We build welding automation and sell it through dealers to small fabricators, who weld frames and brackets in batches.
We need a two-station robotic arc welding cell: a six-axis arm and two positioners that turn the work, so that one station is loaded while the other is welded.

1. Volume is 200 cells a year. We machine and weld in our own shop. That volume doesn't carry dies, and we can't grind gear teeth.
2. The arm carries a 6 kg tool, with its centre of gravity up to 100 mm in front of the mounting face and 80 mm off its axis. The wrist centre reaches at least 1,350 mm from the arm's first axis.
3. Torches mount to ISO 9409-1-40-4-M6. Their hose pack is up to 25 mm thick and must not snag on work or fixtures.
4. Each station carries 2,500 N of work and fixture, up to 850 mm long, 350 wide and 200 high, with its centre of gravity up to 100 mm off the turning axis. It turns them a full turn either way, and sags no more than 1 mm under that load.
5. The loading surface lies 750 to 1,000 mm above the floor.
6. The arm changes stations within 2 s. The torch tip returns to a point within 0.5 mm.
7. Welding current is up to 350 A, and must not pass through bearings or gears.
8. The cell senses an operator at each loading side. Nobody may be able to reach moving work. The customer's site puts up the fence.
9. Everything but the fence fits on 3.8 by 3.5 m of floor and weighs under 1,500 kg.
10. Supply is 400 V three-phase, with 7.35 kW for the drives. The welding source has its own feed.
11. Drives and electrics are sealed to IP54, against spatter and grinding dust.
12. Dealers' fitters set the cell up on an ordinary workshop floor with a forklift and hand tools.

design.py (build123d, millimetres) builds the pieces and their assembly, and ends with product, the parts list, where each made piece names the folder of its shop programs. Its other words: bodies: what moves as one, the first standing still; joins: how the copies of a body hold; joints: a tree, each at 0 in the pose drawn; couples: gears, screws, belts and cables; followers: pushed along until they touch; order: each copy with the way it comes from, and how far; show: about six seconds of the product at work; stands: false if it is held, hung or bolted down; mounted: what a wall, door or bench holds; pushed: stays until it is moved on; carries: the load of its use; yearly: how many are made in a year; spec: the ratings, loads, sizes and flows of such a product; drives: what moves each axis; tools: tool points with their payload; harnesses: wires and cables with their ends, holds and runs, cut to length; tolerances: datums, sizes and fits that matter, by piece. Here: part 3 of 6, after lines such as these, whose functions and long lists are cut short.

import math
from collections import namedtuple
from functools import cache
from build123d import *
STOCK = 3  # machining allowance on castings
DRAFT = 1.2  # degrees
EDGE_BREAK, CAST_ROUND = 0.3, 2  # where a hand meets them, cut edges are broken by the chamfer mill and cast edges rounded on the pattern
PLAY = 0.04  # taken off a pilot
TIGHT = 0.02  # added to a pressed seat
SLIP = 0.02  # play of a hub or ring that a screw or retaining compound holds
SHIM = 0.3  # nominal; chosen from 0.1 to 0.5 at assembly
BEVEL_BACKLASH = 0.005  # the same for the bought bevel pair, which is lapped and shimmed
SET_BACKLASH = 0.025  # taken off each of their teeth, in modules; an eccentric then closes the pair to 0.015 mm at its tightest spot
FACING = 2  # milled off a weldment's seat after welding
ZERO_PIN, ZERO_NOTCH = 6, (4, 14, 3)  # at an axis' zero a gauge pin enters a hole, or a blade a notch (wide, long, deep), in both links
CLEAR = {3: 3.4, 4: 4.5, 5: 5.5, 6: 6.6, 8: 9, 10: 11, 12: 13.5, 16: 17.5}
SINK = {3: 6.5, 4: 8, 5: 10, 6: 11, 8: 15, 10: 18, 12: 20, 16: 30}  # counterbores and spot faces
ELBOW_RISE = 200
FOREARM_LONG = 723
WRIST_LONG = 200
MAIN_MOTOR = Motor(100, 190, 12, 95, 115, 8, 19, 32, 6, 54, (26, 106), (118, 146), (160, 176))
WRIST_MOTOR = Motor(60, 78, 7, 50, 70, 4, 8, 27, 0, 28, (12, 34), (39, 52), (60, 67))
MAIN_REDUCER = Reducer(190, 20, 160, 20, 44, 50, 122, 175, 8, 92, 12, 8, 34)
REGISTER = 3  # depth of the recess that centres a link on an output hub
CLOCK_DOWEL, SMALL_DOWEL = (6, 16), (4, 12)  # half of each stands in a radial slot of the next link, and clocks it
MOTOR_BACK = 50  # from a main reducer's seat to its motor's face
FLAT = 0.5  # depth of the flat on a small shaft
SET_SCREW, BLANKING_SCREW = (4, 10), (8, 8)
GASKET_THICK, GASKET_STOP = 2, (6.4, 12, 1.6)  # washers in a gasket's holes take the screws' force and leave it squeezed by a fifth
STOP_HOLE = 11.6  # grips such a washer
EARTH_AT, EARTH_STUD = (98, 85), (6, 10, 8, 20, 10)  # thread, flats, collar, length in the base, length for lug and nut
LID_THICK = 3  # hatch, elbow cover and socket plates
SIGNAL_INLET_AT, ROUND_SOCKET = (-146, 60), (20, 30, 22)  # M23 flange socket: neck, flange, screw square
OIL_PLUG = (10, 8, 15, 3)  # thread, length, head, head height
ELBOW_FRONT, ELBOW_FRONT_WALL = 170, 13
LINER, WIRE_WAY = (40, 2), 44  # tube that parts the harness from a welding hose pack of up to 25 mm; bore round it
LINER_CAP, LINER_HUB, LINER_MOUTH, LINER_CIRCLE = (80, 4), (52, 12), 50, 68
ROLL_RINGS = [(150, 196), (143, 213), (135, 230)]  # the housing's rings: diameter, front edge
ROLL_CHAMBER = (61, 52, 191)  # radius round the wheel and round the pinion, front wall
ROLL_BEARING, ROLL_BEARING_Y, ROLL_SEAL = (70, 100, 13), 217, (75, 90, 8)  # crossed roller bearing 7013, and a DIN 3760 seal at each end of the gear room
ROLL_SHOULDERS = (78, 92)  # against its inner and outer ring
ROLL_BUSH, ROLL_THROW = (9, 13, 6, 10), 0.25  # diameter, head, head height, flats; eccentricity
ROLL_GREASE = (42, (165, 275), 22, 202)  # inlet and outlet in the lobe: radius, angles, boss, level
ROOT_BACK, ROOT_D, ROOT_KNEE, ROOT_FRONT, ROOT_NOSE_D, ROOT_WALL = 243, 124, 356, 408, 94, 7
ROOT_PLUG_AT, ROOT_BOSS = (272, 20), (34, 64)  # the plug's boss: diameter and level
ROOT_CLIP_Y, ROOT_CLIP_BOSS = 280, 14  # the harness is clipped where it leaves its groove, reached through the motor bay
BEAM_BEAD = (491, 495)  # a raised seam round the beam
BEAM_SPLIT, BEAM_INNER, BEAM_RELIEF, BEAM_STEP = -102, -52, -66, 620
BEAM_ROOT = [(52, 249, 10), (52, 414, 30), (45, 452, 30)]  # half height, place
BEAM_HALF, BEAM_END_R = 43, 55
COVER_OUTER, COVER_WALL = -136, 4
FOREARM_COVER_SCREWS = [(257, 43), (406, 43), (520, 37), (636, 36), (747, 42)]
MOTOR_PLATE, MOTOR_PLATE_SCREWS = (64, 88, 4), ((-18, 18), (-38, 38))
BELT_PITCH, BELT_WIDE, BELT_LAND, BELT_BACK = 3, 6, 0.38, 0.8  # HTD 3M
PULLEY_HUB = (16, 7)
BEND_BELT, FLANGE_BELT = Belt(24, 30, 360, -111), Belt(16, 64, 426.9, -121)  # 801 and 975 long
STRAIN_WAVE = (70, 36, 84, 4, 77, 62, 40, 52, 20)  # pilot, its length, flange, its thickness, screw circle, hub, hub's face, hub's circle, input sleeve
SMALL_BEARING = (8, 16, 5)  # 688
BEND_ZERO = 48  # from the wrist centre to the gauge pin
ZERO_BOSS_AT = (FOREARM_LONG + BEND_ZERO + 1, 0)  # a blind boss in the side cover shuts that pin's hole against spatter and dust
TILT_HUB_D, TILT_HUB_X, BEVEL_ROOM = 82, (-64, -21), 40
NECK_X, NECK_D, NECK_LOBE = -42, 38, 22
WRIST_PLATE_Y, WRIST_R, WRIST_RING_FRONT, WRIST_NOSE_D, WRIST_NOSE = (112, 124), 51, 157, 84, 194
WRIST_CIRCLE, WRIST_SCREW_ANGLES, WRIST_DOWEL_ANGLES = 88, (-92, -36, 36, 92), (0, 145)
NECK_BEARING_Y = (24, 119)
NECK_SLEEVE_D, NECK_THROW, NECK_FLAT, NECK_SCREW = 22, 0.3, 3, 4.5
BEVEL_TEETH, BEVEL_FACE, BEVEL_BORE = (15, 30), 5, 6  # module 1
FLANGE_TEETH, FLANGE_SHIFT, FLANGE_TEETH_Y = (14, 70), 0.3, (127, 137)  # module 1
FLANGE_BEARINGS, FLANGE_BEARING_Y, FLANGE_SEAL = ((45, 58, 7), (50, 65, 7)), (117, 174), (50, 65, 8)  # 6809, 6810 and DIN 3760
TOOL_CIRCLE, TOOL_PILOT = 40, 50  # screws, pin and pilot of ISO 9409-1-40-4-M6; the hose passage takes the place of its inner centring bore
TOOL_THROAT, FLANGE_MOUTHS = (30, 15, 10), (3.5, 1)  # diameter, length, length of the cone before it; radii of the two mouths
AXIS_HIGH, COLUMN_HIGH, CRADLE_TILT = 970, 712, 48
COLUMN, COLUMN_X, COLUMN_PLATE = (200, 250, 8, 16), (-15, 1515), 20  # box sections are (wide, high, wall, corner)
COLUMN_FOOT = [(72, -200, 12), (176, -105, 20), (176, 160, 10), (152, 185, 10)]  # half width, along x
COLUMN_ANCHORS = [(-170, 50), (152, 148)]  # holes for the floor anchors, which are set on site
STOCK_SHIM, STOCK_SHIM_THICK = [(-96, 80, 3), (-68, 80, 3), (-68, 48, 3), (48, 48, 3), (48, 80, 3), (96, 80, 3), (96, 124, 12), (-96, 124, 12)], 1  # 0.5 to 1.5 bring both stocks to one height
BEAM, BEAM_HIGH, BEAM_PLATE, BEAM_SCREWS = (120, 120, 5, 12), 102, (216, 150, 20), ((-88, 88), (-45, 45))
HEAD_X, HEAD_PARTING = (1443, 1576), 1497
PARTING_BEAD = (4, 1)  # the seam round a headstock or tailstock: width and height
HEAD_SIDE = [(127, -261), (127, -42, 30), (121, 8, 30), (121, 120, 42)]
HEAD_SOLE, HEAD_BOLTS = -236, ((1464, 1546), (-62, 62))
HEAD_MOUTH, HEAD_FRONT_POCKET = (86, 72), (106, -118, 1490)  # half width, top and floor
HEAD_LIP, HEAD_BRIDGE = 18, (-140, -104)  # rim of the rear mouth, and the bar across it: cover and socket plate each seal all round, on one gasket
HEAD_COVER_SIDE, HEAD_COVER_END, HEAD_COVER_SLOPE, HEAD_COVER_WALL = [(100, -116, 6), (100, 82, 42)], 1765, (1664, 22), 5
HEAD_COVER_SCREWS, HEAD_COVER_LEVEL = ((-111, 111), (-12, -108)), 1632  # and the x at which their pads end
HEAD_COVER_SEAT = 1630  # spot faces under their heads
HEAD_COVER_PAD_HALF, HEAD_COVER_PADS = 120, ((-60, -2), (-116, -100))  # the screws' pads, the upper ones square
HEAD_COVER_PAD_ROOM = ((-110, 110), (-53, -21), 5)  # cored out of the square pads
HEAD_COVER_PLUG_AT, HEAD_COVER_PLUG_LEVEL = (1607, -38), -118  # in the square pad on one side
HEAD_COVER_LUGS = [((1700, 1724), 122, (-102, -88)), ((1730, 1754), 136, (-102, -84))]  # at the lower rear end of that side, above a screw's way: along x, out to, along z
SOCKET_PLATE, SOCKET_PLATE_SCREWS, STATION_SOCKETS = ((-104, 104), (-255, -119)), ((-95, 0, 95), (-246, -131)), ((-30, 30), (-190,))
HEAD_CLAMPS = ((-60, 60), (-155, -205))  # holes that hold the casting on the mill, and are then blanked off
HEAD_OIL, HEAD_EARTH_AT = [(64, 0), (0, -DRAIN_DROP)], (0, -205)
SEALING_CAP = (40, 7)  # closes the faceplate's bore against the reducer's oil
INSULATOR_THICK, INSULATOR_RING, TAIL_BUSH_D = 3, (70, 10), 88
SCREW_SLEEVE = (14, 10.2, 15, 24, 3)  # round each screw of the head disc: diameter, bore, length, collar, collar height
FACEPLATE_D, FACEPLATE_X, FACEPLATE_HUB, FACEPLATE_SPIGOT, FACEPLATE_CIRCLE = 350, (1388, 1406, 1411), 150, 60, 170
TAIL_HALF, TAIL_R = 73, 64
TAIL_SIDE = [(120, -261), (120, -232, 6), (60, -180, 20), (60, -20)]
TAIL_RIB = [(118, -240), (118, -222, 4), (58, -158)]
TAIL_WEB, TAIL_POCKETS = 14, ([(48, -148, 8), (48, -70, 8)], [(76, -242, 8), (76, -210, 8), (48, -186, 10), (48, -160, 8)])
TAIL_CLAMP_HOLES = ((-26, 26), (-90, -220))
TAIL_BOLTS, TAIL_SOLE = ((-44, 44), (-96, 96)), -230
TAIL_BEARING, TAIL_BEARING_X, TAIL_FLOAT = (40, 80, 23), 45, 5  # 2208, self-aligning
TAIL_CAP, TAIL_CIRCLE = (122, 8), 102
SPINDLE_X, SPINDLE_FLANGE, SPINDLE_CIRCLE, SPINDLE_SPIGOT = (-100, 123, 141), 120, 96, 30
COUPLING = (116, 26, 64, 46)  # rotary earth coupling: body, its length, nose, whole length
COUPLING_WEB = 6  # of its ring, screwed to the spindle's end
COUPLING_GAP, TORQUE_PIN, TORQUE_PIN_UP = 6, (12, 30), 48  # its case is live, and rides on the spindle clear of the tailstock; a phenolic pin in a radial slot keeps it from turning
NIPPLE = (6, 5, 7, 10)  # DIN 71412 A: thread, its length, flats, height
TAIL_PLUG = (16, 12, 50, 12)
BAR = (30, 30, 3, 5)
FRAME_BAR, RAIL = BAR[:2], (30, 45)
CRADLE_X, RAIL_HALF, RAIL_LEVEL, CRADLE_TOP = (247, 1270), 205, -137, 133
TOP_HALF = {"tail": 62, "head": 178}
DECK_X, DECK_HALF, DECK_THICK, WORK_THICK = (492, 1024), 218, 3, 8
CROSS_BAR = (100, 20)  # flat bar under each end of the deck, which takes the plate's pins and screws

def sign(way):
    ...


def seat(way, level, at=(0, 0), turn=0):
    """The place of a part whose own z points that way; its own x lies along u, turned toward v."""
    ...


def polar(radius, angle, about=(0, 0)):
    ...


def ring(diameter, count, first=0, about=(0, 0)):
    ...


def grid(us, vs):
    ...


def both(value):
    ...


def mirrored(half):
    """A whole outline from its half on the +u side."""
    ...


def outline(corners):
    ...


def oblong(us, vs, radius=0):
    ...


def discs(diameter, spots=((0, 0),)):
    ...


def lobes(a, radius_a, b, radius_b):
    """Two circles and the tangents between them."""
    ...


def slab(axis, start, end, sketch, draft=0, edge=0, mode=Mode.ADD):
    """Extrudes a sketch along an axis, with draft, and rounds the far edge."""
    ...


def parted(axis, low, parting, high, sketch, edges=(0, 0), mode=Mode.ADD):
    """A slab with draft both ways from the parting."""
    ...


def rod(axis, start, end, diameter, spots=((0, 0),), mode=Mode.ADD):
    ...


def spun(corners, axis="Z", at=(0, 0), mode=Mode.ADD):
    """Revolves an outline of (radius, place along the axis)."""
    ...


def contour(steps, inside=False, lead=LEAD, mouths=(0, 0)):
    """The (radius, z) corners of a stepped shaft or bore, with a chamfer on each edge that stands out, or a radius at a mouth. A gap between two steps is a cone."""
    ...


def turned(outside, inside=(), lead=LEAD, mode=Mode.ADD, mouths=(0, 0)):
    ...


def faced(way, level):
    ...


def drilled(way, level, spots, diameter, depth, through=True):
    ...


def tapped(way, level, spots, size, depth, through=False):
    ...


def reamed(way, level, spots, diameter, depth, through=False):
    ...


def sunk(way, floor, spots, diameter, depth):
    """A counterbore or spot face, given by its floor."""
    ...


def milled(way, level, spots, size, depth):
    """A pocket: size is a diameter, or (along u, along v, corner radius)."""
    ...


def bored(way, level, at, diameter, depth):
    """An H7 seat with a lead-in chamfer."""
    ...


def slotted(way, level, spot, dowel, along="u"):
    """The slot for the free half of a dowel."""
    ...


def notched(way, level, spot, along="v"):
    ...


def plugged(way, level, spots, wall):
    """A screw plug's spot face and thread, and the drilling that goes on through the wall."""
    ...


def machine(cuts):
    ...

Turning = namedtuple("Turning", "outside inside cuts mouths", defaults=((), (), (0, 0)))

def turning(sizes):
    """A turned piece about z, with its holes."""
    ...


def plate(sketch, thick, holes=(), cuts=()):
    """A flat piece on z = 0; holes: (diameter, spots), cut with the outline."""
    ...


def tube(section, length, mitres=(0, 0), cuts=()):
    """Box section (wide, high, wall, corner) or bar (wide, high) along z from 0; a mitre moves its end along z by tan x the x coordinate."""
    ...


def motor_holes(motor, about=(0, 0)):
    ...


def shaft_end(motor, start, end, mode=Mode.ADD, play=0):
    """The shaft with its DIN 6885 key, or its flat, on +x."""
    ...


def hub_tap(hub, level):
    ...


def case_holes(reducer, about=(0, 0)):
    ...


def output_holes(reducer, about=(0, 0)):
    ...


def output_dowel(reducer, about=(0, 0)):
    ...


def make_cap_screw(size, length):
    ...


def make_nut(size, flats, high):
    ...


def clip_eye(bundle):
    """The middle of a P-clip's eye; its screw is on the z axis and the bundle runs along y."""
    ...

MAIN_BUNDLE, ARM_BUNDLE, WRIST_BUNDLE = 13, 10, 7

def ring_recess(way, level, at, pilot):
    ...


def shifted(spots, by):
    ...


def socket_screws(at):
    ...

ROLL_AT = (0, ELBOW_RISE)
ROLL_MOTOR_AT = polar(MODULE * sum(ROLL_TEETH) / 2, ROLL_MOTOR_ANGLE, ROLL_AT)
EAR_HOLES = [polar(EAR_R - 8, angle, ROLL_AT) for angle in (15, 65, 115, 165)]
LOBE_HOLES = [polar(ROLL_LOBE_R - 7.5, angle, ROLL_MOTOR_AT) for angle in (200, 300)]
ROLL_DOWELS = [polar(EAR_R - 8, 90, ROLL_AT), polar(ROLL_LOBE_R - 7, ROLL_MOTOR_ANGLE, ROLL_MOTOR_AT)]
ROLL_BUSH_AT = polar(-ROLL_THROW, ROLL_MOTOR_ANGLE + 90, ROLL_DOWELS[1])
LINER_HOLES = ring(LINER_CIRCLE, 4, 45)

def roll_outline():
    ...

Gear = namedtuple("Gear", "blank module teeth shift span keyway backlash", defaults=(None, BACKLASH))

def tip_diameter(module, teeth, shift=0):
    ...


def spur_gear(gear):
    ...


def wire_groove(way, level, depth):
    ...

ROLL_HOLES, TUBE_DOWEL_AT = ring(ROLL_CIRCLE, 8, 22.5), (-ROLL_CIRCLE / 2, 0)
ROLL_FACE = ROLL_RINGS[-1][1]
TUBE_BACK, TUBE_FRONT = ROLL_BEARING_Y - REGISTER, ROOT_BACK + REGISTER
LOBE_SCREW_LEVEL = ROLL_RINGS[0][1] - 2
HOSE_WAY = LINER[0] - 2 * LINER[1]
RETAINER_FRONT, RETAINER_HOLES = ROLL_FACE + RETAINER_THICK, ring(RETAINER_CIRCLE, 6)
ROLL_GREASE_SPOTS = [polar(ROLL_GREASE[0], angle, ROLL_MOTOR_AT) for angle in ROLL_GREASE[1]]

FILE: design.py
ROLL_HOUSING_CUTS = (faced("-Y", ELBOW_FRONT) + tapped("-Y", ELBOW_FRONT, EAR_HOLES, 6, 14) + reamed("-Y", ELBOW_FRONT, [ROLL_BUSH_AT], ROLL_BUSH[0], ROLL_RINGS[0][1] - ELBOW_FRONT, True)
                     + slotted("-Y", ELBOW_FRONT, ROLL_DOWELS[0], CLOCK_DOWEL, "v") + drilled("-Y", ELBOW_FRONT, LOBE_HOLES, CLEAR[6], ROLL_RINGS[0][1] - ELBOW_FRONT)
                     + faced("+Y", ROLL_FACE) + bored("+Y", ROLL_FACE, ROLL_AT, ROLL_BEARING[1], ROLL_BEARING[2] + SHIM)
                     + tapped("+Y", ROLL_FACE, shifted(RETAINER_HOLES, ROLL_AT), 5, 13) + notched("+Y", ROLL_FACE, (0, ELBOW_RISE + ROLL_RINGS[2][0] / 2))
                     + sunk("+Y", LOBE_SCREW_LEVEL, LOBE_HOLES, SINK[6], 2) + sunk("+Y", LOBE_SCREW_LEVEL, [ROLL_BUSH_AT], SINK[8], 2)
                     + plugged("+Y", ROLL_GREASE[3], ROLL_GREASE_SPOTS, ROLL_GREASE[3] - ROLL_CHAMBER[2]))


@cache
def roll_housing_body():
    with BuildPart() as part:
        slab("Y", ELBOW_FRONT - STOCK, ROLL_RINGS[0][1], roll_outline(), DRAFT, 2)
        slab("Y", ROLL_RINGS[0][1] - 3, ROLL_RINGS[1][1], discs(ROLL_RINGS[1][0], [ROLL_AT]), DRAFT, 2)
        slab("Y", ROLL_RINGS[1][1], ROLL_FACE + STOCK, discs(ROLL_RINGS[2][0], [ROLL_AT]), DRAFT)
        slab("Y", ROLL_RINGS[0][1], ROLL_GREASE[3] + STOCK, discs(ROLL_GREASE[2], ROLL_GREASE_SPOTS), DRAFT)
    return part.part


@cache
def roll_housing_room():
    with BuildPart() as part:
        slab("Y", ELBOW_FRONT - STOCK, ROLL_CHAMBER[2], lobes(ROLL_AT, ROLL_CHAMBER[0], ROLL_MOTOR_AT, ROLL_CHAMBER[1]), edge=2)
        rod("Y", ELBOW_FRONT, ROLL_FACE + STOCK, ROLL_SHOULDERS[1], [ROLL_AT])
    return part.part


def make_roll_housing():
    with BuildPart() as part:
        add(roll_housing_body())
        add(roll_housing_room(), mode=Mode.SUBTRACT)
        machine(ROLL_HOUSING_CUTS)
    return part.part


@cache
def make_dowel(diameter, length):
    with BuildPart() as part:
        turned([(diameter, 0, length)], lead=diameter / 10)
    return part.part


def dowelled(way, level, spot, dowel):
    """The place of a dowel that stands half out of a face."""
    return seat(way, level - sign(way) * dowel[1] / 2, spot)


# ======== Forearm

WRIST_AT = (FOREARM_LONG, 0)
BELT_MOTOR_Y = [FOREARM_LONG - belt.centres for belt in (BEND_BELT, FLANGE_BELT)]
MOTOR_PLATE_HOLES = [spot for y in BELT_MOTOR_Y for spot in shifted(grid(*MOTOR_PLATE_SCREWS), (y, 0))]
FOREARM_COVER_HOLES = [(y, side * z) for y, z in FOREARM_COVER_SCREWS for side in both(1)]
STRAIN_WAVE_HOLES = ring(STRAIN_WAVE[4], 8, 0, WRIST_AT)
ROOT_INSIDE = TUBE_FRONT + 17
ROOT_PLUG_LEVEL = ROOT_BOSS[1] - 2
WIRE_R = (LINER[0] + WRIST_BUNDLE) / 2 + 1
ROOT_CLIP_LEVEL, ROOT_CLIP_SPOT = LINER[0] / 2 + 1 + 2 * clip_eye(WRIST_BUNDLE)[2], (ROOT_CLIP_Y, -clip_eye(WRIST_BUNDLE)[0])
FOREARM_CUTS = (faced("-X", BEAM_SPLIT) + bored("-X", BEAM_SPLIT, WRIST_AT, STRAIN_WAVE[0], BEAM_RELIEF - BEAM_SPLIT + 1) + tapped("-X", BEAM_SPLIT, STRAIN_WAVE_HOLES, 3, 8)
                + tapped("-X", BEAM_SPLIT, MOTOR_PLATE_HOLES + FOREARM_COVER_HOLES, 4, 10) + reamed("-X", BEAM_SPLIT, [(FOREARM_LONG + BEND_ZERO, 0)], ZERO_PIN, BEAM_RELIEF - BEAM_SPLIT, True)
                + faced("-Y", ROOT_BACK) + bored("-Y", ROOT_BACK, (0, 0), ROLL_SEAL[0], REGISTER) + sunk("-Y", ROOT_INSIDE + 1, [(0, 0)], WIRE_WAY, ROOT_INSIDE + 1 - TUBE_FRONT)
                + tapped("-Y", TUBE_FRONT, ROLL_HOLES, 5, ROOT_INSIDE - TUBE_FRONT, True) + slotted("-Y", TUBE_FRONT, TUBE_DOWEL_AT, SMALL_DOWEL) + notched("-Y", ROOT_BACK, (0, ROOT_D / 2))
                + wire_groove("-Y", TUBE_FRONT, ROOT_INSIDE - TUBE_FRONT) + plugged("+X", ROOT_PLUG_LEVEL, [ROOT_PLUG_AT], 2 * ROOT_WALL))
FOREARM_HOLES = tapped("+Y", ROOT_FRONT, LINER_HOLES, 4, ROOT_WALL, True) + tapped("-X", ROOT_CLIP_LEVEL, [ROOT_CLIP_SPOT], 5, 10)


def beam_side(inset=0):
    """The beam and its cover seen from the left."""
    (root, back, corner), *rest = BEAM_ROOT
    half = [(root - inset, back + inset, corner - inset), *[(z - inset, y, r) for z, y, r in rest], (BEAM_HALF - inset, FOREARM_LONG)]
    with BuildSketch() as side:
        add(outline([(y, z, *radius) for z, y, *radius in mirrored(half)]))
        add(discs(2 * (BEAM_END_R - inset), [WRIST_AT]))
        fillet(side.vertices().filter_by(lambda corner: BEAM_STEP < corner.X < FOREARM_LONG - 1), 40)
    return side.sketch


@cache
def forearm_body():
    left, root = BEAM_SPLIT - STOCK, BEAM_ROOT[0]
    with BuildPart() as part:
        slab("X", left, BEAM_RELIEF, beam_side(), DRAFT, 3)
        slab("X", BEAM_RELIEF - 6, BEAM_INNER, oblong((ROOT_KNEE, BEAM_STEP), both(BEAM_HALF - 1), 10), DRAFT, 7)
        slab("X", BEAM_RELIEF - 6, -14, oblong((root[1] + 2, ROOT_FRONT - 3), both(root[0] - 4), 10), DRAFT, 7)
        spun([(0, ROOT_BACK - STOCK), (ROOT_D / 2, ROOT_BACK - STOCK), (ROOT_D / 2, ROOT_KNEE, 20), (ROOT_NOSE_D / 2, ROOT_FRONT, 4), (0, ROOT_FRONT)], "Y")
        slab("X", ROOT_D / 4, ROOT_BOSS[1], discs(ROOT_BOSS[0], [ROOT_PLUG_AT]), DRAFT, 3)
        slab("Y", *BEAM_BEAD, outline([(x, z, r) for z, x, r in mirrored([(BEAM_HALF + 3, left, 0), (BEAM_HALF + 1.5, BEAM_INNER + 1.2, 10)])]))
    return part.part


@cache
def forearm_room():
    left, bay = BEAM_SPLIT - STOCK, WRIST_MOTOR.side / 2 + 2
    with BuildPart() as part:
        slab("X", left, BEAM_RELIEF - 6, oblong((ROOT_FRONT + 6, FOREARM_LONG - 48), both(BEAM_HALF - 7), 10), edge=4)
        slab("X", BEAM_RELIEF - 12, BEAM_INNER - 6, oblong((ROOT_FRONT + 8, BEAM_STEP - 7), both(BEAM_HALF - 13), 10), edge=4)
        rod("X", left, BEAM_RELIEF, 11, FOREARM_COVER_HOLES, Mode.SUBTRACT)
        slab("X", left, BEAM_SPLIT + WRIST_MOTOR.long + 3, oblong((ROOT_INSIDE + 1, BELT_MOTOR_Y[0] + bay + 1), both(bay), 5))
        spun([(0, ROOT_INSIDE), (ROOT_D / 2 - ROOT_WALL, ROOT_INSIDE, 3), (ROOT_D / 2 - ROOT_WALL, ROOT_KNEE, 14), (ROOT_NOSE_D / 2 - ROOT_WALL, ROOT_FRONT - ROOT_WALL, 2),
              (LINER_MOUTH / 2, ROOT_FRONT - ROOT_WALL), (LINER_MOUTH / 2, ROOT_FRONT), (0, ROOT_FRONT)], "Y")
        rod("X", ROOT_CLIP_LEVEL, ROOT_D / 2, ROOT_CLIP_BOSS, [ROOT_CLIP_SPOT], Mode.SUBTRACT)
    return part.part


def make_forearm():
    with BuildPart() as part:
        add(forearm_body())
        add(forearm_room(), mode=Mode.SUBTRACT)
        machine(FOREARM_CUTS + FOREARM_HOLES)
    return part.part


COVER_SCREW_LEVEL = BEAM_SPLIT - 27

FOREARM_COVER_CUTS = (faced("+X", BEAM_SPLIT) + drilled("+X", BEAM_SPLIT, FOREARM_COVER_HOLES, CLEAR[4], BEAM_SPLIT - COVER_SCREW_LEVEL)
                      + sunk("-X", COVER_SCREW_LEVEL, FOREARM_COVER_HOLES, SINK[4], COVER_SCREW_LEVEL - COVER_OUTER))


@cache
def forearm_cover_body():
    with BuildPart() as part:
        slab("X", BEAM_SPLIT + STOCK, COVER_OUTER, beam_side(), DRAFT, 7)
    return part.part


@cache
def forearm_cover_room():
    with BuildPart() as part:
        slab("X", BEAM_SPLIT + STOCK, COVER_OUTER + COVER_WALL, beam_side(COVER_WALL), DRAFT, 3)
        rod("X", BEAM_SPLIT + STOCK, COVER_OUTER, 11, FOREARM_COVER_HOLES + [ZERO_BOSS_AT], Mode.SUBTRACT)
    return part.part


def make_forearm_cover():
    with BuildPart() as part:
        add(forearm_cover_body())
        add(forearm_cover_room(), mode=Mode.SUBTRACT)
        machine(FOREARM_COVER_CUTS)
    return part.part


MOTOR_PLATE_CUTS = tapped("+Z", MOTOR_PLATE[2], motor_holes(WRIST_MOTOR), 4, MOTOR_PLATE[2], True)


@cache
def make_motor_plate():
    """Its slots tension the belt."""
    with BuildSketch() as blank:
        RectangleRounded(*MOTOR_PLATE[:2], 4)
        with Locations(*grid(*MOTOR_PLATE_SCREWS)):
            SlotOverall(CLEAR[4] + 3, CLEAR[4], mode=Mode.SUBTRACT)
    return plate(blank.sketch, MOTOR_PLATE[2], [(WRIST_MOTOR.pilot + 0.3, [(0, 0)])], MOTOR_PLATE_CUTS)


PULLEY_WIDE = BELT_WIDE + 3
PULLEY_SCREW_LEVEL = PULLEY_WIDE + PULLEY_HUB[1] / 2
PULLEY_TAP = hub_tap(PULLEY_HUB[0], PULLEY_SCREW_LEVEL)


def pulley_radius(teeth):
    return teeth * BELT_PITCH / (2 * math.pi) - BELT_LAND


@cache
def make_pulley(teeth, bore=0):
    """Flanged, and bored to order: round, or for an 8 mm shaft with a flat."""
    tip, wide = pulley_radius(teeth), PULLEY_WIDE
    with BuildPart() as part:
        turned([(2 * tip + 4, 0, 1), (2 * tip, 1, wide - 1), (2 * tip + 4, wide - 1, wide)], lead=0)
        rod("Z", 1, wide - 1, 1.9, ring(2 * tip - 0.6, teeth), Mode.SUBTRACT)
        if bore:
            rod("Z", 0, wide, bore + 2 * SLIP, mode=Mode.SUBTRACT)
        else:
            shaft_end(WRIST_MOTOR, 0, wide, Mode.SUBTRACT)
    return part.part


def make_motor_pulley(teeth):
    with BuildPart() as part:
        add(make_pulley(teeth))
        rod("Z", PULLEY_WIDE, PULLEY_WIDE + PULLEY_HUB[1], PULLEY_HUB[0])
        shaft_end(WRIST_MOTOR, 0, PULLEY_WIDE + PULLEY_HUB[1], Mode.SUBTRACT, SLIP)
        machine(PULLEY_TAP)
    return part.part


def make_belt(belt):
    # The driven pulley is at the origin; the belt is drawn without its teeth
    loop = lambda more: lobes((0, 0), pulley_radius(belt.driven_teeth) + more, (-belt.centres, 0), pulley_radius(belt.motor_teeth) + more)
    with BuildPart() as part:
        slab("Z", 1.5, 1.5 + BELT_WIDE, loop(BELT_LAND + BELT_BACK) - loop(0.01))
    return part.part


TILT_HOLES, TILT_DOWEL_AT = ring(STRAIN_WAVE[7], 4, 45), (-STRAIN_WAVE[7] / 2, 0)
STRAIN_WAVE_TAPS = tapped("-Z", -STRAIN_WAVE[6], TILT_HOLES, 5, 10, True)
INPUT_END = BEAM_SPLIT - BEND_BELT.plane + PULLEY_WIDE
CROSS_BEARING_Z = (3 - STRAIN_WAVE[6], INPUT_END - SMALL_BEARING[2])


def make_circular_spline():
    """The bend reducer's case, with the outer race of its crossed roller bearing; its flange seats on z = 0."""
    pilot, long, flange, thick, circle, hub, face, _, hollow = STRAIN_WAVE
    with BuildPart() as part:
        turned([(pilot - PLAY, -long, 0), (flange, 0, thick)], [(hub + 0.06, -long, 14.1 - face), (53, 14.1 - face, -2), (hollow + 0.1, -2, thick)])
        rod("Z", 0, thick, CLEAR[3], ring(circle, 8), Mode.SUBTRACT)
    return part.part


def make_flexspline():
    """The bend reducer's output. No anvil reaches into the closed unit, so its dowel and the cross shaft's bearings slide into their seats, with retaining compound."""
    hub, face = STRAIN_WAVE[5:7]
    shoulder = CROSS_BEARING_Z[0] + SMALL_BEARING[2]
    with BuildPart() as part:
        turned([(hub - PLAY, -face, 14 - face), (52, 14 - face, -4)], [(SMALL_BEARING[1] + SLIP, -face, shoulder), (14, shoulder, 15 - face), (50, 15 - face, -4)], 0.3)
        machine(STRAIN_WAVE_TAPS + reamed("-Z", -face, [TILT_DOWEL_AT], SMALL_DOWEL[0] + SLIP, SMALL_DOWEL[1] / 2))
    return part.part


def make_wave_generator():
    hollow = STRAIN_WAVE[8]
    with BuildPart() as part:
        turned([(49.8, -13, -2.1), (hollow, -2.1, INPUT_END)], [(14, -13, CROSS_BEARING_Z[1]), (SMALL_BEARING[1] + SLIP, CROSS_BEARING_Z[1], INPUT_END)], 0.3)
    return part.part


# ======== Wrist

APEX_Z = BEAM_SPLIT - NECK_X
CROSS_ENDS = (APEX_Z + 11, CROSS_BEARING_Z[0], INPUT_END + 1, INPUT_END + 1 + PULLEY_WIDE)
NECK_ENDS = (7, NECK_BEARING_Y[0] + 0.3, WRIST_PLATE_Y[1], FLANGE_TEETH_Y[0] - 1, FLANGE_TEETH_Y[1] + 1)


def flat(diameter, start, end):
    """A flat on +x of a shaft along z, from a shoulder at start out past the shaft's end."""
    long = abs(end - start) + 4
    return milled("+X", diameter / 2, [(0, start + math.copysign(long / 2, end - start))], (20, long, 4), FLAT)


CROSS_SHAFT = Turning([(BEVEL_BORE + TIGHT / 2, *CROSS_ENDS[:2]), (SMALL_BEARING[0] - SLIP, CROSS_ENDS[1], CROSS_ENDS[3])], (),
                      flat(BEVEL_BORE + TIGHT / 2, *CROSS_ENDS[1::-1]) + flat(SMALL_BEARING[0] - SLIP, *CROSS_ENDS[2:]))
NECK_SHAFT = Gear(Turning([(BEVEL_BORE + TIGHT / 2, *NECK_ENDS[:2]), (SMALL_BEARING[0] - SLIP, *NECK_ENDS[1:3]), (10.5, *NECK_ENDS[2:4]), (tip_diameter(1, FLANGE_TEETH[0], FLANGE_SHIFT), *NECK_ENDS[3:])],
                          (), flat(BEVEL_BORE + TIGHT / 2, *NECK_ENDS[1::-1])), 1, FLANGE_TEETH[0], FLANGE_SHIFT, NECK_ENDS[3:], backlash=SET_BACKLASH)
NECK_SLEEVE_Y = (NECK_BEARING_Y[0], WRIST_PLATE_Y[1] - 0.2)
NECK_MIDDLE, NECK_SLEEVE_AT, SHAFT_IN_SLEEVE = sum(NECK_BEARING_Y) / 2, (NECK_X, NECK_THROW), (0, NECK_THROW)
NECK_SLEEVE = Turning([(NECK_SLEEVE_D - 2, NECK_SLEEVE_Y[0], NECK_SLEEVE_Y[0] + 2), (NECK_SLEEVE_D - SLIP, NECK_SLEEVE_Y[0] + 2, NECK_SLEEVE_Y[1])], (),
                      drilled("+Z", NECK_SLEEVE_Y[1], [SHAFT_IN_SLEEVE], 12, NECK_SLEEVE_Y[1] - NECK_SLEEVE_Y[0])
                      + bored("+Z", NECK_SLEEVE_Y[1], SHAFT_IN_SLEEVE, SMALL_BEARING[1] + SLIP, NECK_SLEEVE_Y[1] - NECK_BEARING_Y[1])
                      + bored("-Z", NECK_SLEEVE_Y[0], SHAFT_IN_SLEEVE, SMALL_BEARING[1] + SLIP, SMALL_BEARING[2]) + milled("-X", -NECK_SLEEVE_D / 2, [(0, NECK_MIDDLE)], (30, 10, 4.5), NECK_FLAT))
FLANGE_SHOULDER = FLANGE_BEARING_Y[1] + FLANGE_BEARINGS[1][2]
TOOL_FLANGE = Gear(Turning([(FLANGE_BEARINGS[0][0] + TIGHT / 2, FLANGE_BEARING_Y[0], WRIST_PLATE_Y[1]), (FLANGE_BEARINGS[0][0] + 3.5, WRIST_PLATE_Y[1], FLANGE_TEETH_Y[0]),
                            (tip_diameter(1, FLANGE_TEETH[1], -FLANGE_SHIFT), *FLANGE_TEETH_Y), (TOOL_PILOT + 4, FLANGE_TEETH_Y[1], FLANGE_BEARING_Y[1]),
                            (FLANGE_BEARINGS[1][0] + TIGHT / 2, FLANGE_BEARING_Y[1], FLANGE_SHOULDER + 1), (TOOL_PILOT, FLANGE_SHOULDER + 1, WRIST_LONG)],
                           [(HOSE_WAY, FLANGE_BEARING_Y[0], WRIST_LONG - sum(TOOL_THROAT[1:])), (TOOL_THROAT[0], WRIST_LONG - TOOL_THROAT[1], WRIST_LONG)],
                           tapped("+Z", WRIST_LONG, ring(TOOL_CIRCLE, 4, 45), 6, 10) + reamed("+Z", WRIST_LONG, [polar(TOOL_CIRCLE / 2, -90)], 6, 8), FLANGE_MOUTHS),
                   1, FLANGE_TEETH[1], -FLANGE_SHIFT, FLANGE_TEETH_Y, backlash=SET_BACKLASH)


def make_cross_shaft():
    return turning(CROSS_SHAFT)


def make_neck_shaft():
    return spur_gear(NECK_SHAFT)


def make_neck_sleeve():
    return turning(NECK_SLEEVE)


def make_tool_flange():
    return spur_gear(TOOL_FLANGE)


def make_bevel_gear(teeth, mate, back, hub):
    """Straight bevel gear of module 1, its apex at the origin, its hub ending at z = back, and a tooth on +x."""
    cone, far = math.atan2(teeth, mate), math.hypot(teeth, mate) / 2
    near, virtual, pressure = 1 - BEVEL_FACE / far, teeth / 2 / math.cos(cone), math.radians(20)
    on_back = lambda up: (teeth / 2 + up * math.cos(cone), mate / 2 - up * math.sin(cone))
    involute = lambda angle: math.tan(angle) - angle
    half = lambda up: (virtual + up) * ((math.pi / 4 - BEVEL_BACKLASH / 2) / virtual + involute(pressure) - involute(math.acos(min(1, virtual * math.cos(pressure) / (virtual + up)))))
    flank = [(half(up), up) for up in (-1.5, -0.5, 0, 0.5, 1)]
    corners = [Vector(on_back(up)[0], across, on_back(up)[1]) for across, up in mirrored(flank)]
    tooth = Solid.make_loft([Wire.make_polygon([corner * size for corner in corners]) for size in (0.99, near)], ruled=True)
    (root, height), (heel, rear) = on_back(-1.25), on_back(-2.5)
    with BuildPart() as part:
        spun([(0, height * near - 0.1), (root * near - 0.1 * root / height, height * near - 0.1), (root, height), (heel, rear), (hub / 2, rear), (hub / 2, back), (0, back)])
        with PolarLocations(0, teeth):
            add(tooth)
        slab("Z", 0, back, discs(BEVEL_BORE) - oblong((BEVEL_BORE / 2 - FLAT + TIGHT, BEVEL_BORE), both(BEVEL_BORE)), mode=Mode.SUBTRACT)
    return part.part


NECK_AT = (NECK_X, 0)
WRIST_HOLES, WRIST_DOWELS = ([polar(WRIST_CIRCLE / 2, angle) for angle in angles] for angles in (WRIST_SCREW_ANGLES, WRIST_DOWEL_ANGLES))
TILT_SEAT = BEAM_SPLIT + STRAIN_WAVE[6]
TILT_SCREW_LEVEL = TILT_SEAT + 32
NECK_BORE_END = BEVEL_ROOM / 2 - 2
NECK_SCREWS = [(NECK_MIDDLE, NECK_THROW + z) for z in both(NECK_SCREW)]
TILT_CUTS = (faced("-X", TILT_HUB_X[0]) + bored("-X", TILT_HUB_X[0], (0, 0), STRAIN_WAVE[5], TILT_SEAT - TILT_HUB_X[0]) + milled("-X", TILT_SEAT, [(0, 0)], BEVEL_ROOM, NECK_X + 17 - TILT_SEAT)
             + drilled("-X", TILT_SEAT, TILT_HOLES, CLEAR[5], TILT_HUB_X[1] - TILT_SEAT) + slotted("-X", TILT_SEAT, TILT_DOWEL_AT, SMALL_DOWEL) + reamed("-X", NECK_X - NECK_D / 2, [(BEND_ZERO, 0)], ZERO_PIN, 4)
             + faced("+Y", WRIST_PLATE_Y[1]) + bored("+Y", WRIST_PLATE_Y[1], (0, 0), FLANGE_BEARINGS[0][1] + SLIP, FLANGE_BEARINGS[0][2] + SHIM)
             + milled("+Y", FLANGE_BEARING_Y[0], [(0, 0)], FLANGE_BEARINGS[0][1] - 4, 8)
             + sunk("+Y", NECK_BEARING_Y[0], [NECK_SLEEVE_AT], NECK_SLEEVE_D - 0.5, WRIST_PLATE_Y[1] - NECK_BEARING_Y[0]) + sunk("+Y", NECK_BORE_END, [NECK_AT], 14, NECK_BEARING_Y[0] - NECK_BORE_END)
             + bored("+Y", WRIST_PLATE_Y[1], NECK_SLEEVE_AT, NECK_SLEEVE_D, WRIST_PLATE_Y[1] - NECK_BEARING_Y[0] - 1)
             + drilled("+Y", WRIST_PLATE_Y[1], WRIST_HOLES, CLEAR[4], 14) + reamed("+Y", WRIST_PLATE_Y[1], WRIST_DOWELS, 4, 6)
             + sunk("+X", TILT_SCREW_LEVEL, TILT_HOLES, 9, TILT_HUB_X[1] - TILT_SCREW_LEVEL) + sunk("-Y", WRIST_PLATE_Y[0] + 1, WRIST_HOLES, SINK[4], 4))
TILT_SIDE_HOLES = tapped("-X", NECK_X - NECK_D / 2, NECK_SCREWS, 4, (NECK_D - NECK_SLEEVE_D) / 2 + NECK_FLAT, True)


def wrist_outline():
    return lobes((0, 0), WRIST_R, NECK_AT, NECK_LOBE)


@cache
def tilt_body_casting():
    left, right = TILT_HUB_X[0] - STOCK, TILT_HUB_X[1]
    with BuildPart() as hub:
        parted("Z", -TILT_HUB_D, 0, TILT_HUB_D, oblong((left, right), both(TILT_HUB_D)))
        slab("X", left - 1, right + 0.1, discs(TILT_HUB_D), edge=5, mode=Mode.INTERSECT)
    with BuildPart() as part:
        parted("Z", -WRIST_R - 2, 0, WRIST_R + 2, oblong(both(80), (WRIST_PLATE_Y[0] - 2, WRIST_PLATE_Y[1] + STOCK)))
        slab("Y", 0, WRIST_LONG, wrist_outline(), mode=Mode.INTERSECT)
        add(hub.part)
        rod("Y", 0, WRIST_PLATE_Y[0] + 2, NECK_D, [NECK_AT])
    return part.part


def make_tilt_body():
    with BuildPart() as part:
        add(tilt_body_casting())
        machine(TILT_CUTS + TILT_SIDE_HOLES)
    return part.part


GEAR_ROOM_FLOOR = FLANGE_TEETH_Y[1] + 2
FLANGE_HOUSING_CUTS = (faced("-Y", WRIST_PLATE_Y[1]) + milled("-Y", WRIST_PLATE_Y[1], [(0, 0)], FLANGE_TEETH[1] + 5, GEAR_ROOM_FLOOR - WRIST_PLATE_Y[1])
                       + milled("-Y", WRIST_PLATE_Y[1], [NECK_AT], FLANGE_TEETH[0] + 6, GEAR_ROOM_FLOOR - WRIST_PLATE_Y[1])
                       + bored("-Y", GEAR_ROOM_FLOOR, (0, 0), FLANGE_BEARINGS[1][1] + SLIP, FLANGE_SHOULDER - GEAR_ROOM_FLOOR)
                       + tapped("-Y", WRIST_PLATE_Y[1], WRIST_HOLES, 4, 11) + reamed("-Y", WRIST_PLATE_Y[1], WRIST_DOWELS[1:], 4 + SLIP, 7)
                       + slotted("-Y", WRIST_PLATE_Y[1], WRIST_DOWELS[0], SMALL_DOWEL)
                       + faced("+Y", WRIST_NOSE) + bored("+Y", WRIST_NOSE, (0, 0), *FLANGE_SEAL[1:]) + notched("+Y", WRIST_NOSE, (0, WRIST_NOSE_D / 2))  # in line with the flange's pin hole
                       + milled("+Y", WRIST_NOSE - FLANGE_SEAL[2], [(0, 0)], FLANGE_SEAL[1] - 4, WRIST_NOSE - FLANGE_SEAL[2] - FLANGE_SHOULDER + 1))


@cache
def flange_housing_casting():
    with BuildPart() as part:
        slab("Y", WRIST_PLATE_Y[1] - STOCK, WRIST_RING_FRONT, wrist_outline(), DRAFT, 4)
        slab("Y", WRIST_RING_FRONT, WRIST_NOSE + STOCK, discs(WRIST_NOSE_D), DRAFT)
        slab("Y", WRIST_NOSE + STOCK, WRIST_PLATE_Y[1] - STOCK, discs(FLANGE_SEAL[1] - 8), 1.5, mode=Mode.SUBTRACT)
    return part.part


def make_flange_housing():
    with BuildPart() as part:
        add(flange_housing_casting())
        machine(FLANGE_HOUSING_CUTS)
    return part.part


@cache
def make_set_screw(size, length):
    with BuildPart() as part:
        turned([(size, -length, 0)], lead=0.1 * size)
        with BuildSketch():
            RegularPolygon(size / 4, 6, major_radius=False)
        extrude(amount=-0.6 * size, mode=Mode.SUBTRACT)
    return part.part


# ======== Positioners

FOOT_ANCHORS = [(x, side * y) for x, y in COLUMN_ANCHORS for side in both(1)]
COLUMN_FOOT_CUTS = drilled("+Z", COLUMN_PLATE, FOOT_ANCHORS, 20, COLUMN_PLATE)
COLUMN_CUTS = tapped("+X", COLUMN[0] / 2, shifted(grid(*BEAM_SCREWS), (0, BEAM_HIGH - COLUMN_PLATE)), 8, COLUMN[2], True)
BEAM_ENDS = (COLUMN_X[0] + COLUMN[0] / 2, COLUMN_X[1] - COLUMN[0] / 2)
COLUMN_TOP = COLUMN_PLATE - FACING
COLUMN_NECK = COLUMN_HIGH - STOCK_SHIM_THICK - COLUMN_TOP
STOCK_HOLES = [shifted(grid(*bolts), (-x, 0)) for bolts, x in zip((TAIL_BOLTS, HEAD_BOLTS), COLUMN_X)]
TAIL_TOP_CUTS, HEAD_TOP_CUTS = (faced("+Z", COLUMN_TOP) + tapped("+Z", COLUMN_TOP, holes, 12, COLUMN_TOP, True) for holes in STOCK_HOLES)

# A sawn length of box section or bar
Length = namedtuple("Length", "section long mitres cuts", defaults=((0, 0), ()))
COLUMN_TUBE = Length(COLUMN, COLUMN_NECK - COLUMN_PLATE, cuts=COLUMN_CUTS)
TIE_BEAM = Length(BEAM, BEAM_ENDS[1] - BEAM_ENDS[0] - 2 * BEAM_PLATE[2])


@cache
def make_column():
    return tube(*COLUMN_TUBE)


@cache
def make_column_foot():
    return plate(outline([(x, y, r) for y, x, r in mirrored(COLUMN_FOOT)]), COLUMN_PLATE, [(16, [(COLUMN_ANCHORS[0][0], 0)])], COLUMN_FOOT_CUTS)


def column_top(cuts=()):
    return plate(oblong(both(COLUMN[0] / 2), both(COLUMN[1] / 2 + 2), COLUMN[3]), COLUMN_PLATE, cuts=cuts)


@cache
def make_tail_column_top():
    return column_top(TAIL_TOP_CUTS)


@cache
def make_head_column_top():
    return column_top(HEAD_TOP_CUTS)


@cache
def make_stock_shim():
    """One under each side of a headstock or tailstock."""
    return plate(outline(STOCK_SHIM), STOCK_SHIM_THICK, [(CLEAR[12], [(x, y) for holes in STOCK_HOLES for x, y in holes if y > 0])])


@cache
def make_tie_beam():
    return tube(*TIE_BEAM)


@cache
def make_beam_plate():
    return plate(oblong(both(BEAM_PLATE[0] / 2), both(BEAM_PLATE[1] / 2), 6), BEAM_PLATE[2], [(30, [(0, 0)])], BEAM_PLATE_CUTS)


BEAM_PLATE_CUTS = drilled("+Z", BEAM_PLATE[2], grid(*BEAM_SCREWS), CLEAR[8], BEAM_PLATE[2])
HEAD_SEAT = FACEPLATE_X[2] + MAIN_REDUCER.out
HEAD_MOTOR_FACE = HEAD_SEAT + MOTOR_BACK
SOLE = COLUMN_HIGH - AXIS_HIGH
HEAD_RIM = HEAD_X[1] - GASKET_STOP[2]
HEAD_COVER_HOLES, HEAD_CLAMP_HOLES = grid(*HEAD_COVER_SCREWS), grid(*HEAD_CLAMPS)
HEAD_RIM_HOLES = HEAD_COVER_HOLES + grid(*SOCKET_PLATE_SCREWS)
HEADSTOCK_HOLES = tapped("-X", HEAD_FRONT_POCKET[2], HEAD_CLAMP_HOLES, BLANKING_SCREW[0], HEAD_MOTOR_FACE + STOCK - HEAD_FRONT_POCKET[2], True)
HEADSTOCK_CUTS = (faced("-Z", SOLE) + drilled("-Z", SOLE, grid(*HEAD_BOLTS), CLEAR[12], HEAD_SOLE - SOLE)
                  + faced("+X", HEAD_RIM) + milled("+X", HEAD_MOTOR_FACE + STOCK, [(0, 0)], (MAIN_MOTOR.side + 4, MAIN_MOTOR.side + 4, 10), STOCK)
                  + tapped("+X", HEAD_MOTOR_FACE, motor_holes(MAIN_MOTOR), 8, 16) + tapped("+X", HEAD_RIM, HEAD_COVER_HOLES, 6, 17) + tapped("+X", HEAD_RIM, grid(*SOCKET_PLATE_SCREWS), 5, 11)
                  + milled("-X", HEAD_X[0], [(0, 0)], MAIN_REDUCER.flange + 2, HEAD_SEAT - HEAD_X[0]) + bored("-X", HEAD_SEAT, (0, 0), MAIN_REDUCER.pilot, MAIN_REDUCER.back + 1)
                  + tapped("-X", HEAD_SEAT, case_holes(MAIN_REDUCER), 8, 18) + notched("-X", HEAD_X[0], (0, HEAD_SIDE[-1][1])) + bored("+X", HEAD_MOTOR_FACE, (0, 0), MAIN_MOTOR.pilot, 6)
                  + ring_recess("+X", HEAD_MOTOR_FACE, (0, 0), MAIN_MOTOR.pilot) + sunk("+X", HEAD_MOTOR_FACE, [*HEAD_OIL, HEAD_EARTH_AT], 18, STOCK)
                  + tapped("+X", HEAD_MOTOR_FACE, HEAD_OIL, OIL_PLUG[0], MOTOR_BACK - MAIN_REDUCER.back + STOCK, True)
                  + tapped("+X", HEAD_MOTOR_FACE, [HEAD_EARTH_AT], EARTH_STUD[0], HEAD_MOTOR_FACE - HEAD_FRONT_POCKET[2], True))


def parting_bead(parting, side):
    wide, high = PARTING_BEAD
    with BuildSketch() as bead:
        add(side)
        offset(amount=high, kind=Kind.INTERSECTION)
        split(bisect_by=Plane.ZX.offset(SOLE - STOCK))
    with BuildPart() as part:
        parted("X", parting - wide / 2, parting, parting + wide / 2, bead.sketch)
    return part.part


def head_windows():
    """The rear mouth, below and above its bridge."""
    half, top = HEAD_MOUTH
    return oblong(both(half), (HEAD_SOLE, HEAD_BRIDGE[0]), 12) + oblong(both(half), (HEAD_BRIDGE[1], top), 12)


@cache
def headstock_body():
    side = outline(mirrored(HEAD_SIDE))
    with BuildPart() as part:
        parted("X", HEAD_X[0], HEAD_PARTING, HEAD_RIM + STOCK, side, (CAST_ROUND, 0))
        add(parting_bead(HEAD_PARTING, side))
    return part.part


@cache
def headstock_room():
    rear, web = HEAD_RIM + STOCK, HEAD_MOTOR_FACE + STOCK
    steps = [(MAIN_REDUCER.flange, HEAD_X[0], HEAD_SEAT - STOCK), (MAIN_REDUCER.pilot, HEAD_SEAT - STOCK, HEAD_SEAT + MAIN_REDUCER.back - 2), (MAIN_MOTOR.pilot, HEAD_SEAT + MAIN_REDUCER.back - 2, web)]
    with BuildPart() as part:
        spun([(0, HEAD_X[0]), *[(r - STOCK, x) for r, x in contour(steps, lead=0)], (0, web)], "X")
        slab("X", web, rear, head_windows())
        slab("X", web, HEAD_X[1] - HEAD_LIP, outline(mirrored([(HEAD_FRONT_POCKET[0], HEAD_SOLE, 12), (HEAD_FRONT_POCKET[0], HEAD_FRONT_POCKET[0], 28)])), edge=6)
        slab("X", HEAD_X[0], HEAD_FRONT_POCKET[2], oblong(both(HEAD_FRONT_POCKET[0]), (HEAD_SOLE, HEAD_FRONT_POCKET[1]), 12), edge=6)
    return part.part


@cache
def make_headstock():
    with BuildPart() as part:
        add(headstock_body())
        add(headstock_room(), mode=Mode.SUBTRACT)
        machine(HEADSTOCK_HOLES + HEADSTOCK_CUTS)
    return part.part


HEAD_COVER_CUTS = (faced("-X", HEAD_X[1]) + drilled("-X", HEAD_X[1], HEAD_COVER_HOLES, CLEAR[6], HEAD_COVER_LEVEL - HEAD_X[1])
                   + sunk("+X", HEAD_COVER_SEAT, HEAD_COVER_HOLES, SINK[6], HEAD_COVER_LEVEL - HEAD_COVER_SEAT) + plugged("-Y", HEAD_COVER_PLUG_LEVEL, [HEAD_COVER_PLUG_AT], 2 * HEAD_COVER_WALL))


def head_cover_shell(wall):
    start, end, (knee, low), top = HEAD_X[1] - STOCK, HEAD_COVER_END - wall, HEAD_COVER_SLOPE, HEAD_COVER_SIDE[1][1]
    (half, bottom, small), (_, _, large) = HEAD_COVER_SIDE
    with BuildPart() as part:
        slab("X", start, end + 1, outline(mirrored([(half - wall, bottom + wall, small), (half - wall, top - wall, large - wall)])), DRAFT)
        slab("Y", *both(half), outline([(start, 2 * bottom), (end + 2, 2 * bottom), (end + 2, low - wall / 2), (knee - 10, top + 6 - wall), (start, top + 6 - wall)]), mode=Mode.INTERSECT)
        slab("Z", 2 * bottom, top, outline([(x, y, r) for y, x, r in mirrored([(half - wall, start, 0), (half - wall, end, large - wall)])]), mode=Mode.INTERSECT)
    return part.part


@cache
def head_cover_body():
    start, (half, bottom, _) = HEAD_X[1] - STOCK, HEAD_COVER_SIDE[0]
    with BuildPart() as part:
        add(head_cover_shell(0))
        for span in HEAD_COVER_PADS:
            slab("X", start, HEAD_COVER_LEVEL, oblong(both(HEAD_COVER_PAD_HALF), span, 6), DRAFT)
        slab("X", start, HEAD_COVER_END - 44, oblong(both(half + 5), (bottom + 1, bottom + 14), 5), DRAFT)
        slab("X", start, HEAD_COVER_END - 6, oblong(both(half - 1), (bottom + 0.5, bottom + 22), 6), DRAFT)
        for xs, out, zs in HEAD_COVER_LUGS:
            slab("Y", -half / 2, -out, oblong(xs, zs, 6), edge=3)
    return part.part


@cache
def head_cover_room():
    with BuildPart() as part:
        add(head_cover_shell(HEAD_COVER_WALL))
        slab("X", HEAD_X[1] - STOCK, HEAD_COVER_LEVEL - HEAD_COVER_WALL, oblong(*HEAD_COVER_PAD_ROOM), DRAFT, 3)
    return part.part


@cache
def make_headstock_cover():
    with BuildPart() as part:
        add(head_cover_body())
        add(head_cover_room(), mode=Mode.SUBTRACT)
        machine(HEAD_COVER_CUTS)
    return part.part


@cache
def make_headstock_gasket():
    (_, wide), (low, _), (half, top, corner) = *SOCKET_PLATE, HEAD_COVER_SIDE[1]
    under, over = HEAD_COVER_PADS[1][0] - 2, HEAD_COVER_PADS[0][1]
    rim = outline(mirrored([(wide, low, 6), (wide, under, 2), (HEAD_COVER_PAD_HALF, under, 6), (HEAD_COVER_PAD_HALF, over, 6), (half, over, 2), (half, top, corner)]))
    return plate(rim - head_windows(), GASKET_THICK, [(STOP_HOLE, HEAD_RIM_HOLES)])


STATION_SOCKET_HOLES = [spot for at in grid(*STATION_SOCKETS) for spot in socket_screws(at)]
SOCKET_PLATE_CUTS = tapped("+Z", LID_THICK, STATION_SOCKET_HOLES, 3, LID_THICK, True)


@cache
def make_socket_plate():
    return plate(oblong(*SOCKET_PLATE, 6), LID_THICK, [(CLEAR[5], grid(*SOCKET_PLATE_SCREWS)), (ROUND_SOCKET[0] + 0.5, grid(*STATION_SOCKETS))], SOCKET_PLATE_CUTS)


DISC_HOLES, STUB_HOLES, TAIL_HOLES = ring(FACEPLATE_CIRCLE, 6), ring(SPINDLE_CIRCLE, 4), ring(TAIL_CIRCLE, 4, 45)
FACEPLATE = Turning([(FACEPLATE_SPIGOT, FACEPLATE_X[0] - INSULATOR_RING[1], FACEPLATE_X[0]), (FACEPLATE_D, *FACEPLATE_X[:2]), (FACEPLATE_HUB, FACEPLATE_X[1], FACEPLATE_X[2] + REGISTER)],
                    [(SEALING_CAP[0], FACEPLATE_X[0] - INSULATOR_RING[1], FACEPLATE_X[2]), (MAIN_REDUCER.hub, FACEPLATE_X[2], FACEPLATE_X[2] + REGISTER)],
                    drilled("-Z", FACEPLATE_X[0], output_holes(MAIN_REDUCER), CLEAR[12], FACEPLATE_X[2] - FACEPLATE_X[0]) + sunk("-Z", FACEPLATE_X[0] + 12.5, output_holes(MAIN_REDUCER), SINK[12], 12.5)
                    + notched("-Z", FACEPLATE_X[0], (0, FACEPLATE_D / 2)) + slotted("+Z", FACEPLATE_X[2], output_dowel(MAIN_REDUCER), CLOCK_DOWEL)
                    + tapped("-Z", FACEPLATE_X[0], DISC_HOLES, 10, FACEPLATE_X[1] - FACEPLATE_X[0], True))
TAIL_SHOULDER = TAIL_BEARING_X + TAIL_BEARING[2]
TAIL_SPINDLE = Turning([(TAIL_BEARING[0] - 4, SPINDLE_X[0], TAIL_BEARING_X), (TAIL_BEARING[0] + TIGHT, TAIL_BEARING_X, TAIL_SHOULDER), (TAIL_BEARING[0] + 10, TAIL_SHOULDER, SPINDLE_X[1]),
                        (SPINDLE_FLANGE, *SPINDLE_X[1:]), (SPINDLE_SPIGOT, SPINDLE_X[2], SPINDLE_X[2] + 5)], (),
                       tapped("+Z", SPINDLE_X[2], STUB_HOLES, 8, SPINDLE_X[2] - SPINDLE_X[1], True) + tapped("-Z", SPINDLE_X[0], [(0, 0)], 8, 17))
BEARING_CAP = Turning([(TAIL_CAP[0], 0, TAIL_CAP[1])], [(TAIL_BEARING[0] + 15, 0, TAIL_CAP[1])], drilled("+Z", TAIL_CAP[1], TAIL_HOLES, CLEAR[6], TAIL_CAP[1]))
TAIL_BUSH_X = (TAIL_BEARING_X - TAIL_FLOAT - INSULATOR_THICK, TAIL_BEARING_X - TAIL_FLOAT, TAIL_HALF)
TAIL_BUSH = Turning([(TAIL_BUSH_D + 2 * TIGHT, *TAIL_BUSH_X[::2])], [(TAIL_BEARING[1] - 10, *TAIL_BUSH_X[:2]), (TAIL_BEARING[1] + 3 * SLIP, *TAIL_BUSH_X[1:])])
SPIGOT_RING = Turning([(INSULATOR_RING[0] - PLAY, 0, INSULATOR_RING[1])], [(FACEPLATE_SPIGOT - 2 * TIGHT, 0, INSULATOR_RING[1])])
INSULATING_PIN = Turning([(TORQUE_PIN[0] + 3 * TIGHT, 0, TORQUE_PIN[1])])
INSULATOR_CUTS = milled("+Z", INSULATOR_THICK, DISC_HOLES, SCREW_SLEEVE[0] + 0.5, INSULATOR_THICK + 0.3) + milled("+Z", INSULATOR_THICK, [(0, 0)], INSULATOR_RING[0] + 0.2, INSULATOR_THICK + 0.3)


@cache
def make_insulating_bush():
    return turning(TAIL_BUSH)


@cache
def make_insulating_ring():
    return turning(SPIGOT_RING)


@cache
def make_torque_pin():
    return turning(INSULATING_PIN)


@cache
def make_insulating_disc():
    return plate(discs(FACEPLATE_D), INSULATOR_THICK, cuts=INSULATOR_CUTS)


@cache
def make_insulating_sleeve():
    diameter, bore, long, collar, high = SCREW_SLEEVE
    return turning(Turning([(diameter, -long, 0), (collar, 0, high)], [(bore, -long, high)]))


@cache
def make_faceplate():
    return turning(FACEPLATE)


@cache
def make_sealing_cap():
    diameter, wide = SEALING_CAP
    with BuildPart() as part:
        turned([(diameter + 0.2, 0, wide)])
        rod("Z", 1.5, wide, diameter - 3, mode=Mode.SUBTRACT)
    return part.part


@cache
def make_tail_spindle():
    return turning(TAIL_SPINDLE)


@cache
def make_bearing_cap():
    return turning(BEARING_CAP)


TAIL_PLUG_LEVEL, NIPPLE_LEVEL = 6 - TAIL_R, TAIL_R - 2

TAILSTOCK_HOLES = drilled("+X", TAIL_WEB / 2, grid(*TAIL_CLAMP_HOLES), 8, TAIL_WEB)
TAILSTOCK_CUTS = (faced("-Z", SOLE) + drilled("-Z", SOLE, grid(*TAIL_BOLTS), CLEAR[12], TAIL_SOLE - SOLE + 2)
                  + faced("+X", TAIL_HALF) + bored("+X", TAIL_HALF, (0, 0), TAIL_BUSH_D, TAIL_HALF - TAIL_BUSH_X[0]) + tapped("+X", TAIL_HALF, TAIL_HOLES, 6, 14)
                  + faced("-X", -TAIL_HALF) + reamed("-X", -TAIL_HALF, [(0, TORQUE_PIN_UP)], TORQUE_PIN[0], TORQUE_PIN[1] / 2) + sunk("+Z", TAIL_SOLE, grid(*TAIL_BOLTS), 24, 32)
                  + sunk("+Z", NIPPLE_LEVEL, [(0, 0)], SINK[6], 4) + tapped("+Z", NIPPLE_LEVEL, [(0, 0)], NIPPLE[0], 15, True)
                  + sunk("-Y", TAIL_PLUG_LEVEL, [(0, 0)], TAIL_PLUG[2], 8) + tapped("-Y", TAIL_PLUG_LEVEL, [(0, 0)], TAIL_PLUG[0], 16, True))


@cache
def tailstock_body():
    with BuildSketch() as side:
        add(outline(mirrored(TAIL_SIDE)))
        Circle(TAIL_R)
        fillet(side.vertices().filter_by_position(Axis.Y, -TAIL_R / 2, -5), 20)
    with BuildPart() as part:
        parted("X", -TAIL_HALF - STOCK, 0, TAIL_HALF + STOCK, side.sketch)
        parted("X", -10, 0, 10, outline(mirrored(TAIL_RIB)))
        add(parting_bead(0, side.sketch))
        for end, pocket in grid(both(1), TAIL_POCKETS):
            slab("X", end * (TAIL_HALF + STOCK), end * TAIL_WEB / 2, outline(mirrored(pocket)), 1.5, 4, Mode.SUBTRACT)
    return part.part


@cache
def tailstock_room():
    end = TAIL_HALF + STOCK
    with BuildPart() as part:
        spun([(0, -end), (37, -end), (37, -52), (48, -40), (48, 16), (34, 30), (34, 40), (41, 40), (41, end), (0, end)], "X")
    return part.part


@cache
def make_tailstock():
    with BuildPart() as part:
        add(tailstock_body())
        add(tailstock_room(), mode=Mode.SUBTRACT)
        machine(TAILSTOCK_HOLES + TAILSTOCK_CUTS)
    return part.part


@cache
def make_grease_nipple():
    thread, long, flats, high = NIPPLE
    with BuildPart() as part:
        spun([(0, -long), (thread / 2, -long), (thread / 2, 3), (2, 5), (3.25, high - 2.5, 1), (2, high), (0, high)])
        add(make_nut(thread, flats, 3))
    return part.part


@cache
def make_earth_coupling_case():
    """With its sprung brushes, the stud below and the screws of its lid. It runs on the ring in an insulating bush; its skirt shields the tailstock's bore, whose face is z = 0."""
    body, long, nose, whole = COUPLING
    with BuildPart() as part:
        turned([(nose + 4, -6, COUPLING_GAP), (body, COUPLING_GAP, long), (nose, long, whole)], lead=2)
        turned([(nose - 11.9, -6, 11.9), (nose - 3.5, 11.9, 16.1), (nose - 11.9, 16.1, whole - 4), (SINK[8], whole - 4, whole)], lead=0, mode=Mode.SUBTRACT)
        rod("Y", -body / 2 + 2, -body / 2 - 18, 12, [(0, (COUPLING_GAP + long) / 2)])
        add([Pos(*spot, long) * make_cap_screw(6, 12) for spot in TAIL_HOLES])
        machine(milled("-Z", COUPLING_GAP, [(0, TORQUE_PIN_UP)], (TORQUE_PIN[0] + 0.2, TORQUE_PIN[0] + 3, TORQUE_PIN[0] / 2), TORQUE_PIN[1] / 2))
    return part.part


@cache
def make_earth_coupling_ring():
    web, end, outer = -TAIL_HALF - SPINDLE_X[0], COUPLING[3] - 5, COUPLING[2] - 12
    return turning(Turning([(outer, 2, 12), (outer + 8, 12, 16), (outer, 16, end)],
                           [(TAIL_SPINDLE.outside[0][0] + 0.15, 2, web), (CLEAR[8], web, web + COUPLING_WEB), (SINK[8], web + COUPLING_WEB, end)]))


# ======== Cradles

HALF_BAR = BAR[0] / 2
DECK_LEVEL = RAIL_LEVEL - HALF_BAR + RAIL[1]
RAKE = {end: math.degrees(math.atan2(CRADLE_TOP - RAIL_LEVEL, RAIL_HALF - half)) for end, half in TOP_HALF.items()}
SILL = {end: Length(FRAME_BAR, 2 * RAIL_HALF, (90 - rake / 2, rake / 2 - 90)) for end, rake in RAKE.items()}
STILE = {end: Length(FRAME_BAR, math.hypot(CRADLE_TOP - RAIL_LEVEL, RAIL_HALF - TOP_HALF[end]), (90 - rake / 2, -rake / 2)) for end, rake in RAKE.items()}
LINTEL = {end: Length(FRAME_BAR, 2 * TOP_HALF[end], (rake / 2, -rake / 2)) for end, rake in RAKE.items()}
CRADLE_RAIL = Length(RAIL, CRADLE_X[1] - CRADLE_X[0] - 2 * BAR[0])
# A cross bar lies along z about its middle, with its top to +y and the deck's end to -x
CROSS_BAR_LONG, CROSS_BAR_X = 2 * RAIL_HALF - BAR[0], (DECK_X[0] + CROSS_BAR[0] / 2, DECK_X[1] - CROSS_BAR[0] / 2)
